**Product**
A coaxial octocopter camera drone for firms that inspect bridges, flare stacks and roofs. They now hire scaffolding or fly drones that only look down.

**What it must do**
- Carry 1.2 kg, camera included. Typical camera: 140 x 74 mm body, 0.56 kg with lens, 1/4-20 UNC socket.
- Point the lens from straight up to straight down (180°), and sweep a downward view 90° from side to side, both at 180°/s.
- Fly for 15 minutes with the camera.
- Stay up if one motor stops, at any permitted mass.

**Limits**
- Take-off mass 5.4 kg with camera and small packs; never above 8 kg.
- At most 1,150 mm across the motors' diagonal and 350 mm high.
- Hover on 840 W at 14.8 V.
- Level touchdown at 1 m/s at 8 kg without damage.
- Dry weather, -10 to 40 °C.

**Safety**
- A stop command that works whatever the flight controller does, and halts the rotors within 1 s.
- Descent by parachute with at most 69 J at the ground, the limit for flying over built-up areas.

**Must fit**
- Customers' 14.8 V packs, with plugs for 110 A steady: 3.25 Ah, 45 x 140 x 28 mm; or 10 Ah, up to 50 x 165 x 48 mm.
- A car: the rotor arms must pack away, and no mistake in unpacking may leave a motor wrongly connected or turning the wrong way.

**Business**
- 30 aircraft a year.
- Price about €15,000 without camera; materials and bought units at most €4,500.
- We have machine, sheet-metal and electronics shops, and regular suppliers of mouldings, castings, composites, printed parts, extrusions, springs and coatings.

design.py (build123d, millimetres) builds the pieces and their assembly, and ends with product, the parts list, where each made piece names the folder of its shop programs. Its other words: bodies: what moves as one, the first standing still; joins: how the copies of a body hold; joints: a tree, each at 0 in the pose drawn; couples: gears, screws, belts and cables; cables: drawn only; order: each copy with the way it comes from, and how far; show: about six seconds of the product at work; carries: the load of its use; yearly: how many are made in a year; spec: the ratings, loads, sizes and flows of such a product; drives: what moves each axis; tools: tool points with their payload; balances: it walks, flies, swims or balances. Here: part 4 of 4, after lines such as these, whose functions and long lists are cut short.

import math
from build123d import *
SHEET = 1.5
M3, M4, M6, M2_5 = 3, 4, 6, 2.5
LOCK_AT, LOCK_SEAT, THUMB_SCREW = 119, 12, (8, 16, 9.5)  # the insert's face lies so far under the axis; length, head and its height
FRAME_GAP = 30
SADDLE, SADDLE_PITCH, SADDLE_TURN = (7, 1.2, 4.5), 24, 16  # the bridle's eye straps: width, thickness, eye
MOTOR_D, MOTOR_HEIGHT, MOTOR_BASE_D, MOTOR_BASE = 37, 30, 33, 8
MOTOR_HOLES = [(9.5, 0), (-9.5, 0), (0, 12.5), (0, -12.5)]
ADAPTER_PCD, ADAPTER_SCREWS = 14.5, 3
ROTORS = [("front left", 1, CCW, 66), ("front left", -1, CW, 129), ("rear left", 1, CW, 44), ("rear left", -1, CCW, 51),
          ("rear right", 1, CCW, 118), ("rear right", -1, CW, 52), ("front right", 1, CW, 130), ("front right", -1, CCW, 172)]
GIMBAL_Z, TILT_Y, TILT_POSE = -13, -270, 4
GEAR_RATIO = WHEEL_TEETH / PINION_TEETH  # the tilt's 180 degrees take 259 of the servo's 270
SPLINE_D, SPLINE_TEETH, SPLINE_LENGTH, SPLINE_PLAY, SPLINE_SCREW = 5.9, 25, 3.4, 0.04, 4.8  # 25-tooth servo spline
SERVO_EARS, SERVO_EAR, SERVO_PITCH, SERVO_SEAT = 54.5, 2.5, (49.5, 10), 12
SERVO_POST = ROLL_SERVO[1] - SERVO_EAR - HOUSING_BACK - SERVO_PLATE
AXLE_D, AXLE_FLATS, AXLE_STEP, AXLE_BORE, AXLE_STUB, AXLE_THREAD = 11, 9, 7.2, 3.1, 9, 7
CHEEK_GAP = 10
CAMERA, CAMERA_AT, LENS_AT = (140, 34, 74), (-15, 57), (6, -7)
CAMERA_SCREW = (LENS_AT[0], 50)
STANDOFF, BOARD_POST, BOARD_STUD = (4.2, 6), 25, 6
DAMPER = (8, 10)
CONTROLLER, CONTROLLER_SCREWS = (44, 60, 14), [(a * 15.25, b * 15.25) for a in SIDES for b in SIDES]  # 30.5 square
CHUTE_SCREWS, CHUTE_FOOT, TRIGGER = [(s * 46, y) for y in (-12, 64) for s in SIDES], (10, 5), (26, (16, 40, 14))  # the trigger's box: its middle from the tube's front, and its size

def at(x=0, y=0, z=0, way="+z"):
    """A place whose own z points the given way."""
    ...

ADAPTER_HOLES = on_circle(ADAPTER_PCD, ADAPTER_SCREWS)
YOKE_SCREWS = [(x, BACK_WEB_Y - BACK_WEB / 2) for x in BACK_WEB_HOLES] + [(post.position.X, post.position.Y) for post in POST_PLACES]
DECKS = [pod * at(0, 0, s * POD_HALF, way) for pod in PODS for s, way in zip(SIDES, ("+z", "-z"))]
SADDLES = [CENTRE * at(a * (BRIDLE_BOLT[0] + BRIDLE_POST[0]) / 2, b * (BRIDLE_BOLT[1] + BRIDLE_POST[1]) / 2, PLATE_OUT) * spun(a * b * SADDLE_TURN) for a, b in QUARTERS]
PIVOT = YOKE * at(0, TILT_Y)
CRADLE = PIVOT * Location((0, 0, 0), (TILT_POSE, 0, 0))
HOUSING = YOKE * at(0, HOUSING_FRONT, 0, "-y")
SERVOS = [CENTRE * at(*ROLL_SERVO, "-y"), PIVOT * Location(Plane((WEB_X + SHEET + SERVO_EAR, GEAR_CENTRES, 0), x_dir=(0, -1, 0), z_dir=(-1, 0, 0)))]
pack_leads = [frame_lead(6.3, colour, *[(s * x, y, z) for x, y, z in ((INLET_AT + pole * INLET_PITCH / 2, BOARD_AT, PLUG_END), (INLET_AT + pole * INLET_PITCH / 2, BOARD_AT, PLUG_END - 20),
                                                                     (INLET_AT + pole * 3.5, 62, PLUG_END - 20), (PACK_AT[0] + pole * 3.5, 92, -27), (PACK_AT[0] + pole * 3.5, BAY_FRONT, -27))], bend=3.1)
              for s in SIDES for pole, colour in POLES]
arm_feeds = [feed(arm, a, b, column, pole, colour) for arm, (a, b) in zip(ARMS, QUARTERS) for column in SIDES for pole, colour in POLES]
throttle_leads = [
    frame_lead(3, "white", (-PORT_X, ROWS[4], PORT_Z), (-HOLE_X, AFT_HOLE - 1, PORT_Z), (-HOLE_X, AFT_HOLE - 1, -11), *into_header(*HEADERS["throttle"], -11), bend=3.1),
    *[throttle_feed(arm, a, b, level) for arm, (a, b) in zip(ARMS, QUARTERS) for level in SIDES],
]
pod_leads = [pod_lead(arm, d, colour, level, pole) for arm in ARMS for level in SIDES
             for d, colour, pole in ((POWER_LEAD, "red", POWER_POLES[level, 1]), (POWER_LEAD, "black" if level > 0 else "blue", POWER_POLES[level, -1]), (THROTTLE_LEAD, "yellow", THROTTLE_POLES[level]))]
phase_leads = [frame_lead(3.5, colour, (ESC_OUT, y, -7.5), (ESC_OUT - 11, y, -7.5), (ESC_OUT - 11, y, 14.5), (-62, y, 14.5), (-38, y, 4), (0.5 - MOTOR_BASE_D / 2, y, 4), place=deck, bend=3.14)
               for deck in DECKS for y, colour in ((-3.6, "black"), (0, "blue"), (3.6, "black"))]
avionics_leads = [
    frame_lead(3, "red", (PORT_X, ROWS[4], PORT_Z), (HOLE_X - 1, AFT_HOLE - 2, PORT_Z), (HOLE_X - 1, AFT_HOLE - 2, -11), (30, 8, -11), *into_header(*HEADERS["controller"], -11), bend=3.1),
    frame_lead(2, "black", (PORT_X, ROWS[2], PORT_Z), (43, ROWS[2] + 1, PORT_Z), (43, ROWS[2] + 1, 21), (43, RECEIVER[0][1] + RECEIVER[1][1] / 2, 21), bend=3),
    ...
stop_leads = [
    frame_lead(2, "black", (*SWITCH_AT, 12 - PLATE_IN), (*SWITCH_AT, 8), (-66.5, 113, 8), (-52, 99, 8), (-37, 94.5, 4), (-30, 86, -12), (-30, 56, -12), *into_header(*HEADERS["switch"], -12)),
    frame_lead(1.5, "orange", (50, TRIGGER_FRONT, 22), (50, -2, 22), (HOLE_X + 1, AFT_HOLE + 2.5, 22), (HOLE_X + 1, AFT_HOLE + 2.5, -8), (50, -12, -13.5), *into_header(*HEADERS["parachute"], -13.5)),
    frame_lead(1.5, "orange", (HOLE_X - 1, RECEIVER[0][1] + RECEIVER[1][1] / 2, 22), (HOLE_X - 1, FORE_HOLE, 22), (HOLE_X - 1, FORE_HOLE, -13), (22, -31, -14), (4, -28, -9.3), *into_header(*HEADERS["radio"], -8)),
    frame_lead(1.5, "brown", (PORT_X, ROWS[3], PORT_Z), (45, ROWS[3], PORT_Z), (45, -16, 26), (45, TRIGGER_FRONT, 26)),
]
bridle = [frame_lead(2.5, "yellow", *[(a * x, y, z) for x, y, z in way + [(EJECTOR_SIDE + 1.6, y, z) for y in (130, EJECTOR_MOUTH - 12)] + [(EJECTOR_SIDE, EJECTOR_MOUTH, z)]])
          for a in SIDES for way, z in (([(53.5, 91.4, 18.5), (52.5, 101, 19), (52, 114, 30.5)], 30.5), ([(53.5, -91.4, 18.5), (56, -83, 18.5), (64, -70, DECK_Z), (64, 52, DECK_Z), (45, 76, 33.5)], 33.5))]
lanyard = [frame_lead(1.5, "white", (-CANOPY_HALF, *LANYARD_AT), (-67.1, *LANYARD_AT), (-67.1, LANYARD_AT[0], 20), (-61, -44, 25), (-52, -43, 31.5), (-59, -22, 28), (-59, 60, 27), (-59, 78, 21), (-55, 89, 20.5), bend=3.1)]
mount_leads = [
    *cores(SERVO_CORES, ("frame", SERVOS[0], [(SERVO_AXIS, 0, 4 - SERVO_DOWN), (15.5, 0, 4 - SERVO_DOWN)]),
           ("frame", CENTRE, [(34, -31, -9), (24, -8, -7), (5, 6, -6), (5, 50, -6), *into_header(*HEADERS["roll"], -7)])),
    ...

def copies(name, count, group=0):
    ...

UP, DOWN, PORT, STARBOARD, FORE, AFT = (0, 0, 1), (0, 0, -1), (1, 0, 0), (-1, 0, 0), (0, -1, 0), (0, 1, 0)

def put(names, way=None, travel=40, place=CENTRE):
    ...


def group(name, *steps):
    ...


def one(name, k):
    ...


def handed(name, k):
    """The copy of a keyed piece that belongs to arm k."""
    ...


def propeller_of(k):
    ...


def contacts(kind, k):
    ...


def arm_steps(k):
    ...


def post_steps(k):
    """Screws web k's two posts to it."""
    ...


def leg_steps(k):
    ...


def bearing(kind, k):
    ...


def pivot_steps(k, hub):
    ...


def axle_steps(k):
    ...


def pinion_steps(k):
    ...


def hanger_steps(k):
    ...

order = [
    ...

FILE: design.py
    # The roll unit is built, and its backlash set, on the bench; it slides into the nose whole.
    group("roll unit", put("Roll housing-1"),
          group("servo mount", put("Servo plate-1"), put(copies("Servo post", 4), AFT, 10), put(copies("Servo post screw", 4), FORE, 12)),
          put("@servo mount", AFT, 10), put(copies("Servo plate screw", 2), AFT, 35),
          put(bearing("Roll", 0), FORE, 50), put("Bearing spacer-1", FORE, 45), put(bearing("Roll", 1), FORE, 15),
          put(copies("Retainer washer", 2), FORE, 10), put(copies("Retainer screw", 2), FORE, 15), put("Roll shaft-1", FORE, 80), put("Roll wheel-1", AFT, 35),
          put("Set screw-1", DOWN, 20), put("Circlip-1", AFT, 15),
          group("roll servo", put(["Servo case-1", "Servo output-1"]), *pinion_steps(0)),
          put("@roll servo", AFT, 25), put(copies("Servo washer", 4), AFT, 35), put(copies("Roll servo screw", 4), AFT, 40)),
    put("@roll unit", FORE, 110), put(copies("Housing screw", 2), UP, 20), put(copies("Belly screw", 10)[6:], DOWN, 15),
    # The board goes up through the hatch without a lead on it. Its terminals and headers face the open hatch and are wired there; the cover comes last.
    group("power unit", put("Power board-1"), put(copies("Pack inlet", 2), DOWN, 10)),
    put("@power unit", DOWN, 45), put(copies("Board post", 4), DOWN, 40), put("Hatch cover-1", DOWN, 15), put(copies("Board screw", 4), DOWN, 15),
    put("Parachute pod-1", UP, 50), put(copies("Parachute screw", 4), DOWN),
    *[step for k in range(2) for step in (group(f"rail {k + 1}", put(one("Pack rail", k)), put(one("Rail insert", k), AFT, 10)), put(f"@rail {k + 1}", DOWN, 50))],
    put(copies("Pack rail screw", 4), DOWN, 30),
    *[step for k in range(4) for step in leg_steps(k)],
    group("servo side", put("Servo web-1"), *axle_steps(0), put(["Servo case-2", "Servo output-2"], PORT, 25), put(copies("Servo washer", 4, 1), PORT, 30),
          put(copies("Tilt servo screw", 4), PORT, 35), put(copies("Tilt servo nut", 4), STARBOARD, 20), *pinion_steps(1), *pivot_steps(0, "Tilt wheel-1"),
          put("Axle bush-1", PORT, 35), *post_steps(2)),
    group("idle side", put("Idle web-1"), *axle_steps(1), *pivot_steps(1, "Tilt hub-1"), *post_steps(3)),
    *[group(f"web {k + 1}", put(web), *post_steps(k)) for k, web in enumerate(copies("Corner web", 2))],
    group("damper", put("Damper plate-1"), put("Shaft bush-1", FORE, 10), put(copies("Grommet", 4), FORE, 12), put(copies("Grommet", 4, 1), AFT, 12), put(copies("Grommet sleeve", 4), AFT, 12)),
    group("yoke", put("Lower yoke plate-1"), *[put(web, UP) for web in ("Back web-1", "@web 1", "@web 2", "@servo side", "@idle side")], put(copies("Yoke screw", len(YOKE_SCREWS)), DOWN, 15),
          put("Yoke plate-1", UP, 20), put(copies("Yoke screw", len(YOKE_SCREWS), 1), UP, 15),
          put("@damper", AFT, 20), put(copies("Grommet washer", 4), AFT, 10), put(copies("Grommet screw", 4), AFT, 20)),
    put("@yoke", FORE, 30), put(copies("Flange screw", 4), FORE, 25),
    *hanger_steps(0), *hanger_steps(1),
    group("tray", put("Camera tray-1"), put(copies("Tray rail", 2), UP, 15), put(copies("Tray screw", 4), DOWN, 15, CRADLE),
          put("Cheek-1", PORT, 15), put("Cheek-2", STARBOARD, 15), put("Cable bush-1", STARBOARD, 10), put(copies("Rail screw", 2), PORT, 15), put(copies("Rail screw", 2, 1), STARBOARD, 15)),
    put("@tray", FORE, 130, CRADLE), put(copies("Cheek screw", 3), STARBOARD, 15), put(copies("Cheek screw", 3, 1), PORT, 15),
    put(["Camera pad-1", "Video converter-1"], UP, 110, CRADLE), put(["Camera body-1", "Lens mount-1", "Lens-1", "Lens cap-1", "Lens hood-1"], UP, 120, CRADLE), put("Camera screw-1", DOWN, 20, CRADLE),
    *[step for k in range(4) for step in arm_steps(k)],
    put("Canopy-1", UP, 90),
    # The packs are strapped into their drawer on the bench. It slides in at the tail, the plugs hanging ahead of it under the belly.
    group("drawer", put("Pack tray-1"), put(copies("Pack pad", 2), UP, 30), put(copies("Pack filler", 2), UP, 30), put(copies("Battery pack", 2), UP, 40),
          {"put": copies("Pack strap", 2), "in_place": "tied"}),
    put("@drawer", AFT, 180), put(copies("Pack tray screw", 2), AFT, 20), put(copies("Pack plug", 2), DOWN, 30),
    *[put(name, UP, 40, DECKS[k]) for k in range(8) for name in (propeller_of(k), one("Propeller washer", k), one("Propeller nut", k))],
]


# ---------------------------------------------------------------- Pieces
def made(name, material, finish):
    return {name: {"folder": name.lower().replace(" ", "_"), "material": material, "finish": finish}}


def unit(sold_as, material, finish, grams, threads=()):
    return {"bought": sold_as, "material": material, "finish": finish, "grams": grams, **({"threads": list(threads)} if threads else {})}


def thread(d, pitch, x, y, start, end, male=False):
    return {"male": male, "d": d, "pitch": pitch, "from": [x, y, start], "to": [x, y, end]}


def standard(size, *names, finish="stainless steel"):
    return {name: {"bought": size, "finish": finish} for name in names}


ALLOY, HARD_ALLOY, ACETAL = "aluminium 6061-T6", "aluminium 7075-T6", "acetal (POM)"
BRIGHT, BLACK, GREY, CARBON, DARK_STEEL = "plain aluminium", "black anodised", "#3f4145 plastic", "#22252d plastic", "blackened steel"
MOTOR = "brushless outrunner motor, 37 x 30, 620 KV, 4S, 750 W, M3 holes on 19 x 25"
SERVO = "hobby servo standard 60 g, digital, 270 deg, 2 N m"
CAMERA_KIT = "mirrorless camera, 24 MP, with 10-18 mm lens, hood, cap and its own battery"
POWER_BULLET, THROTTLE_BULLET = "gold bullet connector 3.5 mm, 30 A steady, 60 A for 30 s, cup for 14 AWG", "gold bullet connector 2 mm, 10 A"
THUMB = "knurled thumb screw M4 x 8, with collar, head 16 x 9.5, aluminium, nylon locking patch"
PACK_CONNECTOR = "QS8 anti-spark connector pair, keyed, 110 A steady, 250 A for 10 s, socket with solder tails"
AUTOPILOT = "cased flight controller, 5 V, twin gyros and accelerometers, barometer, 12 outputs, current-limited ports, with its keyed plugs"
SWITCH = "latching panel push button with lamp, M7, 5 V"
ROTOR_NAMES = [f"{arm} {'upper' if level > 0 else 'lower'} rotor" for arm, level, _, _ in ROTORS]
ROTOR_RPM, ROLL_RANGE = 6900, 45

pieces = {name: entry for material, finish, names in [
    ("carbon fibre", CARBON, ["Top plate", "Bottom plate"]),
    (ALLOY, BRIGHT, ["Side panel", "Controller plate", "Motor plate", "Socket keeper", "Propeller washer", "Leg bracket", "Servo plate", "Bearing spacer"]),
    (ALLOY, BLACK, ["Roll housing", "Damper plate", "Yoke plate", "Lower yoke plate", "Yoke post", "Back web", "Corner web", "Servo web", "Idle web", "Hanger", "Cheek", "Camera tray",
                    "Tray rail", "Tilt hub"]),
    ("phenolic laminate", "#54382e plastic", ["Stop collar"]),
    (HARD_ALLOY, BRIGHT, ["Propeller adapter", "Roll shaft", "Roll wheel", "Tilt wheel", "Tilt axle"]),
    ("brass C360", "brass", ["Pinion"]),
    (ACETAL, GREY, ["Root clamp"]),
    (ACETAL, "#62656a plastic", ["Leg knuckle"]),
    (ACETAL, "black plastic", ["Hatch cover"]),
    ("PA12", GREY, ["Socket block", "Socket block CW", "Arm socket", "Root plug", "Root plug CW", "Pod frame", "Pod clamp", "Panel post", "Canopy catch", "Pack tray", "Pack rail"]),
    ("foam", "black foam", ["Pack pad", "Pack filler"]),
    ("ASA", "white plastic", ["Canopy"]),
    ("rubber EPDM", "black rubber", ["Camera pad"]),
    ("FR4", "green", ["Power board"]),
] for piece in names for name, entry in made(piece, material, finish).items()}

pieces["Tilt axle"]["threads"] = [thread(M6, 1, 0, 0, 0, AXLE_THREAD, True)]
pieces |= {
    "Arm tube": unit("carbon fibre tube 25 x 23, woven, cut to 415, notched and drilled", "carbon fibre", CARBON, 48),
    "Leg tube": unit("carbon fibre tube 12 x 10, cut to 200", "carbon fibre", "black plastic", 11),
    "Foot": unit("rubber tube cap 12 x 27", "rubber", "black rubber", 2.7),
    "Motor base": unit(MOTOR, "aluminium", BRIGHT, 14, [thread(M3, 0.5, x, y, 0, 6) for x, y in MOTOR_HOLES]),
    "Motor stator": unit(MOTOR, "copper on silicon steel", "copper", 46),
    "Motor bearing": unit(MOTOR, "bearing steel", "steel", 1.8),
    "Motor bell": unit(MOTOR, "aluminium and steel", BRIGHT, 12, [thread(M2_5, 0.45, x, y, MOTOR_HEIGHT, MOTOR_HEIGHT - 3.5) for x, y in ADAPTER_HOLES]),
    "Motor magnet ring": unit(MOTOR, "steel and neodymium", DARK_STEEL, 30),
    "Speed controller": unit("brushless speed controller 40 A, 60 A burst, 3-6S, active braking, sleeved", "circuit board in heat shrink", "#283654 plastic", 26),
    "Cable tie": {**unit("cable tie 2.5 x 100, nylon, 80 N", "pa66", "natural white nylon", 0.3), "flexible": True},
    **{f"Upper propeller {hand}": unit(f"carbon propeller 15 x 4.7 inch, {hand}, bore 6", "carbon fibre", "#3c4458 plastic", 21) for hand in ("CW", "CCW")},
    **{f"Lower propeller {hand}": unit(f"carbon propeller 13.4 x 7.5 inch, {hand}, bore 6", "carbon fibre", CARBON, 18) for hand in ("CW", "CCW")},
    "Power pin": unit(POWER_BULLET, "brass", "gold", 0.9),
    "Power socket": unit(POWER_BULLET, "brass", "gold", 0.8),
    "Throttle pin": unit(THROTTLE_BULLET, "brass", "gold", 0.4),
    "Throttle socket": unit(THROTTLE_BULLET, "brass", "gold", 0.35),
    "Pod pin": unit("slotted spring pin ISO 8752 3 x 6, heavy duty", "spring steel", "blackened spring steel", 0.2),
    "Pod spacer": unit("aluminium round spacer M3 x 3, plain, outside 8", "aluminium", BRIGHT, 0.34),
    "Pod washer": unit("disc spring 10 x 3.2 x 0.5, 0.35 of travel, 280 N", "spring steel", "blackened spring steel", 0.28),
    **{name: unit(THUMB, "aluminium", BRIGHT, 2.9, [thread(M4, 0.7, 0, 0, 0, -THUMB_SCREW[0], True)]) for name in ("Arm lock screw", "Pack tray screw")},
    "Propeller nut": unit("lock nut M6 with nylon insert, 10 across flats, aluminium 7075", "aluminium", BRIGHT, 1, [thread(M6, 1, 0, 0, 0, 7)]),
    "Battery pack": unit("lithium polymer pack 4S, 14.8 V, 3250 mAh, 35 C, 70 C for 10 s, with 8 AWG leads, balance lead and thermistor", "lithium polymer", "#2d55a5 plastic", 325),
    "Pack strap": {**unit("hook-and-loop battery strap 20 x 250, with buckle", "nylon fabric", "black fabric", 5), "flexible": True},
    "Pack inlet": unit(PACK_CONNECTOR, "nylon and brass", "black plastic", 12),
    "Pack plug": unit(PACK_CONNECTOR, "nylon and brass", "black plastic", 14),
    "Flight controller": unit(AUTOPILOT, "circuit board in ABS", "black plastic", 38, [thread(M3, 0.5, x, y, 0, 6) for x, y in CONTROLLER_SCREWS]),
    "Signal plug": unit(AUTOPILOT, "nylon and brass", "white plastic", 0.3),
    "Satellite antenna": unit("GNSS receiver with patch antenna and compass, 20 x 20 x 12, 5 V", "circuit board and ceramic", "white plastic", 8),
    "Radio receiver": unit("command and telemetry radio 2.4 GHz, 5 V, with a stop contact that closes on command", "circuit board in ABS", "black plastic", 12),
    "Video transmitter": unit("video transmitter 5.8 GHz, 7-24 V, 3 W", "circuit board in aluminium", "red plastic", 16),
    "Display module": unit("on-screen display module, 5 V", "circuit board in heat shrink", "black plastic", 8),
    "Flight recorder": unit("memory card flight recorder, 5 V", "circuit board in ABS", "black plastic", 6),
    "Video converter": unit("HDMI to composite video converter, 5 V, releases the shutter over HDMI", "circuit board in heat shrink", "#4a4c52 plastic", 14),
    "Parachute pod": unit("parachute 7.5 m2 (290 g, packs to 0.78 litre) in a flat spring ejector tube, with release servo, attitude trigger, stop contact, firing input and its own cell",
                          "nylon and glass fibre", "#d9601a plastic", 450, [thread(M3, 0.5, x, y, 0, CHUTE_FOOT[1]) for x, y in CHUTE_SCREWS]),
    "Bridle saddle": unit("eye strap, holes 24 apart, 2 kN", "stainless steel 316", "stainless steel", 2.3),
    "Arming switch": unit(SWITCH, "nylon and brass", "red plastic", 3, [thread(7, 0.75, 0, 0, -SHEET, 3, True)]),
    "Switch nut": unit(SWITCH, "brass", "nickel", 0.6, [thread(7, 0.75, 0, 0, 0, 1.8)]),
    "Damper": unit("silicone vibration mount 8 x 10, two M3 inserts", "silicone", "#58a8d8 rubber", 1, [thread(M3, 0.5, 0, 0, 0, 4.2), thread(M3, 0.5, 0, 0, DAMPER[1], DAMPER[1] - 4.2)]),
    "Grommet": unit("polyurethane damping bush 90 A, stepped, for an 8 mm hole, bore 6", "polyurethane rubber", "#a8542a rubber", 0.3),
    "Grommet sleeve": unit("aluminium round spacer M3 x 8, plain, outside 6", "aluminium", BRIGHT, 0.44),
    "Grommet washer": unit("large or penny washer ISO7093 M3.5, 11 x 0.8, zinc steel", "mild steel", "zinc steel", 0.53),
    "Retainer washer": unit("large or penny washer ISO7093 M3, 9 x 0.8, zinc steel", "mild steel", "zinc steel", 0.35),
    "Axle bush": unit("polyamide tube 3 x 2.4, cut to 32", "nylon", "black plastic", 0.08),
    "Snap bush": {**unit("nylon snap bush for a 14 mm hole, bore 11.5", "pa66", "natural white nylon", 0.3), "flexible": True},
    "Shaft bush": unit("rubber cable bush for a 14 mm hole, bore 11", "rubber", "black rubber", 0.35),
    "Cable bush": unit("rubber cable bush for a 9 mm hole, bore 5.6", "rubber", "black rubber", 0.15),
    "Servo case": unit(SERVO, "pa6, glass-filled", "black plastic", 58.8),
    "Servo output": unit(SERVO, "brass", "brass", 1.2, [thread(M3, 0.5, 0, 0, SERVO_SEAT + SPLINE_LENGTH, SERVO_SEAT + SPLINE_LENGTH - SPLINE_SCREW)]),
    "Camera body": unit(CAMERA_KIT, "magnesium", "#1b1c20 plastic", 330, [thread(6.35, 1.27, CAMERA_SCREW[0] - CAMERA_AT[0], CAMERA_SCREW[1] - CAMERA_AT[1], 0, 7)]),
    "Lens mount": unit(CAMERA_KIT, "aluminium", BRIGHT, 2.3),
    "Lens": unit(CAMERA_KIT, "aluminium and glass", "#23252b plastic", 205),
    "Lens hood": unit(CAMERA_KIT, "PC", "#1b1c20 plastic", 18),
    "Lens cap": unit(CAMERA_KIT, "PC", "#1b1c20 plastic", 10),
    "Camera screw": unit("knurled camera screw 1/4-20 UNC x 10", "stainless steel", "stainless steel", 9, [thread(6.35, 1.27, 0, 0, 0, -10, True)]),
    "Frame post": unit("aluminium round spacer M3 x 30, threaded, outside 6", "aluminium", BLACK, 1.82, [thread(M3, 0.5, 0, 0, 0, FRAME_GAP)]),
    "Servo post": unit("aluminium round spacer M3 x 22, threaded, outside 6", "aluminium", BRIGHT, 1.33, [thread(M3, 0.5, 0, 0, 0, round(SERVO_POST))]),
    "Cheek spacer": unit("aluminium round spacer M3 x 10, threaded, outside 6", "aluminium", BRIGHT, 0.61, [thread(M3, 0.5, 0, 0, 0, CHEEK_GAP)]),
    "Board post": unit("male-female hexagon standoff M3 x 25 + 6, 5.5 across flats, aluminium", "aluminium", BRIGHT, 1.75,
                       [thread(M3, 0.5, 0, 0, 0, -BOARD_STUD, True), thread(M3, 0.5, 0, 0, BOARD_POST, BOARD_POST - 7)]),
    "Axle circlip": {**unit("shaft circlip DIN 471 5 x 0.6, groove 4.8 x 0.7", "spring steel", "blackened spring steel", 0.09), "flexible": True},
    "Circlip": unit("shaft circlip DIN 471 15 x 1, groove 14.3 x 1.1", "spring steel", "blackened spring steel", 0.7),
    **standard("STANDOFF M3x6", "Board standoff", finish="zinc steel"),
    **standard("INSERT M4x4", "Plug insert", "Rail insert", finish="brass"),
    **standard("BEARING 6802", "Roll bearing outer ring", "Roll bearing inner ring", finish="steel"),
    **standard("BEARING 695", "Tilt bearing outer ring", "Tilt bearing inner ring", finish="steel"),
    # Screws and plain nuts on metal threads get medium threadlocker; the thumb screws have a nylon patch, and the rubber pad keeps the camera screw tight.
    **standard("ISO4762 M2.5x8", "Adapter screw"),
    **standard("ISO4762 M3x8", "Deck screw", finish=DARK_STEEL),
    **standard("ISO4762 M3x8", "Housing screw"),
    **standard("ISO4762 M3x35", "Knuckle bolt"),
    **standard("ISO4762 M3x40", "Frame bolt", "Bridle bolt", finish=DARK_STEEL),
    **standard("ISO4762 M3x45", "Bracket bolt", finish=DARK_STEEL),
    **standard("ISO4762 M3x75", "Pod bolt", finish=DARK_STEEL),
    **standard("ISO7380 M3x5", "Damper screw", "Pinion screw"),
    **standard("ISO7380 M3x6", "Controller screw", "Motor screw", "Retainer screw", "Board screw", "Parachute screw", "Yoke screw", "Hanger screw", "Cheek screw", "Rail screw"),
    **standard("ISO7380 M3x6", "Web screw", finish=DARK_STEEL),
    **standard("ISO7380 M3x8", "Belly screw", "Tail screw", "Servo plate screw", "Servo post screw", "Roll servo screw", "Flange screw", "Hub screw", "Tray screw"),
    **standard("ISO7380 M3x10", "Bridle screw", "Tilt servo screw"),
    **standard("ISO7380 M3x14", "Grommet screw", "Pack rail screw"),
    **standard("ISO7380 M4x30", "Leg bolt"),
    **standard("ISO4026 M3x4", "Set screw"),
    **standard("TAPPING 2.9x9.5", "Catch screw", "Keeper screw"),
    **standard("ISO10511 M3", "Frame nut", "Bracket nut", "Pod nut", "Knuckle nut", "Tilt servo nut"),
    **standard("ISO10511 M4", "Leg nut"),
    **standard("ISO4032 M6", "Axle nut", finish=DARK_STEEL),
    **standard("ISO7089 M3", "Pinion washer", "Servo washer"),
    **standard("ISO7089 M6", "Axle washer", finish=DARK_STEEL),
}

def hinge(name, on, place, axis, **more):
    return {"name": name, "type": "hinge", "on": on, "moves": name, "at": [round(v, 3) for v in place.position], "axis": list(axis), **more}


def rotors_by(turns):
    return {name: 360 * turns for name in ROTOR_NAMES}


product = {
    "name": "Coaxial octocopter camera drone",
    "yearly": 30,
    "pieces": pieces,
    "bodies": {
        "frame": ["Bottom plate-1"],
        **{name: [one(part, k) for part in ("Motor bell", "Motor magnet ring", "Propeller adapter", "Propeller washer", "Propeller nut")] + copies("Adapter screw", ADAPTER_SCREWS, k) + [propeller_of(k)]
           for k, name in enumerate(ROTOR_NAMES)},
        **{name: [one(part, k) for part in ("Servo output", "Pinion", "Pinion washer", "Pinion screw")] for k, name in enumerate(("roll pinion", "tilt pinion"))},
        "yoke": ["Servo case-2", "Shaft bush-1", *copies("Servo washer", 4, 1)] + [copy for name, count in {
            "Roll shaft": 1, "Roll wheel": 1, "Set screw": 1, "Circlip": 1, "Roll bearing inner ring": 2, "Damper plate": 1, "Flange screw": 4, "Grommet": 8, "Grommet sleeve": 4, "Grommet washer": 4, "Grommet screw": 4,
            "Yoke plate": 1, "Lower yoke plate": 1, "Back web": 1, "Corner web": 2, "Servo web": 1, "Idle web": 1, "Yoke post": 8, "Yoke screw": 24, "Web screw": 16, "Tilt servo screw": 4, "Tilt servo nut": 4,
            "Tilt axle": 2, "Axle bush": 1, "Axle circlip": 2, "Axle washer": 2, "Axle nut": 2, "Tilt bearing inner ring": 2}.items() for copy in copies(name, count)],
        "cradle": ["Cable bush-1", "Video converter-1"] + [copy for name, count in {
            "Tilt bearing outer ring": 2, "Tilt wheel": 1, "Tilt hub": 1, "Hanger": 2, "Hub screw": 6, "Cheek spacer": 6, "Hanger screw": 6, "Cheek screw": 6, "Cheek": 2, "Tray rail": 2, "Rail screw": 4,
            "Camera tray": 1, "Tray screw": 4, "Camera pad": 1, "Camera screw": 1, "Camera body": 1, "Lens mount": 1, "Lens": 1, "Lens cap": 1, "Lens hood": 1}.items() for copy in copies(name, count)],
    },
    "joins": [
        *[join for k in range(4) for join in (
            [handed("Root plug", k), one("Arm tube", k), "glue"], [one("Plug insert", k), handed("Root plug", k), "press"],
            *[[pin, handed("Root plug", k), "glue"] for pin in contacts("pin", k)], *[[socket, one("Arm socket", k), "glue"] for socket in contacts("socket", k)])],
        *[[one(a, k), one(b, k), how] for k in range(4) for a, b, how in (
            ("Stop collar", "Arm tube", "glue"), ("Root clamp", "Arm tube", "clamp"), ("Leg knuckle", "Leg tube", "clamp"), ("Foot", "Leg tube", "press"))],
        *[[pin, clamp, "press"] for k in range(4) for pin, clamp in zip(copies("Pod pin", 2, k), copies("Pod clamp", 4, k)[2:])],
        *[[clamp, one("Arm tube", k), "clamp"] for k in range(4) for clamp in copies("Pod clamp", 4, k)],
        *[[one("Cable tie", k), one(held, k), "tie"] for k in range(8) for held in ("Speed controller", "Motor plate")],
        *[[one("Pack strap", k), held, "tie"] for k in range(2) for held in (one("Battery pack", k), "Pack tray-1")],
        *[[pad, "Pack tray-1", "glue"] for pad in copies("Pack pad", 2) + copies("Pack filler", 2)],  # self-adhesive foam
        *[[one("Rail insert", k), one("Pack rail", k), "press"] for k in range(2)],
        *[[inlet, "Power board-1", "solder"] for inlet in copies("Pack inlet", 2)],
        *[[standoff, "Top plate-1", "glue"] for standoff in copies("Board standoff", 4)],
        *[[bush, plate, "snap"] for bush, plate in zip(copies("Snap bush", 12), copies("Motor plate", 8) + ["Top plate-1"] * 4)],
        *[[box, "Top plate-1", "glue"] for box in ("Display module-1", "Video transmitter-1", "Radio receiver-1", "Flight recorder-1", "Satellite antenna-1")],  # stuck on with foam tape
        ["Video converter-1", "Camera tray-1", "glue"],
        *[["Canopy-1", catch, "snap"] for catch in copies("Canopy catch", 4)],
        ["Tilt bearing outer ring-1", "Tilt wheel-1", "press"], ["Tilt bearing outer ring-2", "Tilt hub-1", "press"],
        *[[one("Axle circlip", k), one("Tilt axle", k), "snap"] for k in range(2)],
        ["Axle bush-1", "Tilt axle-1", "glue"], ["Circlip-1", "Roll shaft-1", "snap"], ["Shaft bush-1", "Damper plate-1", "press"], ["Cable bush-1", "Cheek-1", "press"],
    ],
    # For transport each arm slides out, once its thumb screw is out and its clamp bolt slack, and each leg swings up about its outer bolt; both are listed as fixed
    "joints": [
        *[hinge(name, "frame", deck, (0, 0, rotor[2])) for name, deck, rotor in zip(ROTOR_NAMES, DECKS, ROTORS)],
        {**hinge("camera roll", "frame", HOUSING, AFT, range=[-ROLL_RANGE, ROLL_RANGE]), "moves": "yoke"},
        {**hinge("camera tilt", "yoke", PIVOT, PORT, range=[-90 - TILT_POSE, 90 - TILT_POSE]), "moves": "cradle"},
        hinge("roll pinion", "frame", SERVOS[0], AFT),
        hinge("tilt pinion", "yoke", SERVOS[1], PORT),
    ],
    "couples": [
        {"follows": "roll pinion", "drive": "camera roll", "ratio": -GEAR_RATIO, "between": ["Pinion-1", "Roll wheel-1"]},
        {"follows": "tilt pinion", "drive": "camera tilt", "ratio": -GEAR_RATIO, "between": ["Pinion-2", "Tilt wheel-1"]},
    ],
    # A servo gives a third of its 2 N m steadily, and its gears pass on 95 per cent.
    "drives": [
        *[{"joint": name, "by": [one("Motor stator", k), one("Motor magnet ring", k)], "rated": 0.35, "peak": 0.6, "speed": ROTOR_RPM * 6} for k, name in enumerate(ROTOR_NAMES)],
        *[{"joint": name, "by": [one("Servo case", k), one("Servo output", k)], "rated": 0.9, "peak": 2.7, "speed": 180} for k, name in enumerate(("camera roll", "camera tilt"))],
    ],
    "tools": [{"on": "Camera tray-1", "at": [round(v, 1) for v in (CRADLE * at(0, 25, LENS_AT[1])).position], "payload_kg": 1.2}],
    "balances": True,
    "carries": [{"on": ["Camera tray-1"], "newtons": 12}],
    # Rails
    #     Hover takes 57 A. The drives' rated torque takes 182 A, 91 a pack (pack 114 A, plug 110 A); their peak 312 A, 156 a pack (pack 228 A, plug 250 A, for 10 s).
    #     Each motor, 23 A rated and 39 A peak, has a branch of its own: a 40 A fuse, a 14 AWG pair, two 3.5 mm contacts in the arm connector (30 A, 60 A for 30 s), a 40 A speed controller
    #     and three 14 AWG phases; all silicone wire. A shorted controller opens its own fuse only, and the pod's other rotor (22 N) carries the corner (15 N).
    #     The flight controller reads the voltage and each pack's current, both ways. It holds a pack to 105 A after 10 s, warns when one pack charges the other, and lands at 3.4 V a cell.
    #     Five converters are fed beside the motors' fuses, each through a 2 A fuse; the video transmitter takes 0.2 A through a 0.5 A fuse.
    #     The packs come out at the tail in their drawer, and are charged on a balancing charger. These last 5.5 minutes; the drawer takes two of 10 Ah, for 13 minutes at 7.1 kg.
    #   5 V flight, 0.7 A: two 3 A converters, each behind a diode, so that either carries it alone. It feeds the stop gate, the current amplifiers and, over two leads, the flight controller,
    #     whose current-limited ports feed antenna, radio, recorder and display module. It passes no joint.
    #   5 V payload, 0.5 A: a converter of its own, for the video converter on the camera's tray and the arming switch's lamp. A chafed core there costs only the video.
    #   6.8 V, 2 x 2 A: a converter for each servo; roll and tilt servo plug into the board's headers, and their own sensors close the loop.
    # Signals: eight throttle lines from the flight controller to the stop gate, and from there through 1 k resistors and the arm connectors' 2 mm contacts.
    #   Its other lead to the board carries servo pulses, voltage, currents, its "airborne" output and the gate's "braking" output.
    #   The camera, on its own battery, gives HDMI to the converter on its tray; composite video, shutter and the payload's 5 V go in two thin cores through tilt axle and roll shaft.
    #   The display module takes the video and feeds the transmitter.
    # Leads that run together are drawn as one core
    # Stop: the radio's stop contact or the parachute's, closed for 0.2 s, sets a latch on the power board; a broken lead sets nothing. The latch switches all eight controllers from the throttles
    #   to the board's own 0.9 ms pulses, on which they brake their rotors in about 0.3 s, whatever the flight controller does. In the air it also fires the parachute, which throws 0.5 s later.
    #   The arming switch brakes the motors and clears the latch, on the ground only: "airborne" locks it out.
    #   The parachute leaves aft, through the open notch in the canopy's tail and between the rear discs. Its bridle's legs meet above the centre of mass, so the aircraft comes down level:
    "cables": pack_leads + arm_feeds + throttle_leads + pod_leads + phase_leads + avionics_leads + stop_leads + mount_leads + bridle + lanyard,
    "order": order,
    "show": [
        {"move": rotors_by(2), "seconds": 1, "steady": True},
        {"move": {**rotors_by(6), "camera tilt": 80}, "seconds": 1.3, "steady": True},
        {"move": {**rotors_by(9), "camera roll": 35}, "seconds": 0.9, "steady": True},
        {"move": {**rotors_by(13), "camera roll": -35, "camera tilt": 30}, "seconds": 1.2, "steady": True},
        {"move": {**rotors_by(17), "camera roll": 0, "camera tilt": -70}, "seconds": 1.2, "steady": True},
        {"move": {**rotors_by(20), "camera tilt": 0}, "seconds": 0.9, "steady": True},
    ],
    "spec": {"grams": 5400, "volts": 14.8, "watts": 840, "mates": [["Camera body-1", "1/4-20"]],
             "loads": [{"on": "Motor plate-1", "newtons": 44, "way": list(UP), "at": [round(v, 1) for v in DECKS[0].position]},  # one pod's thrust at full speed
                       {"on": "Bridle saddle-1", "newtons": 313, "way": list(UP), "at": [round(v, 1) for v in (SADDLES[0] * at(z=SADDLE[2])).position]}]},  # a quarter of the opening shock
}
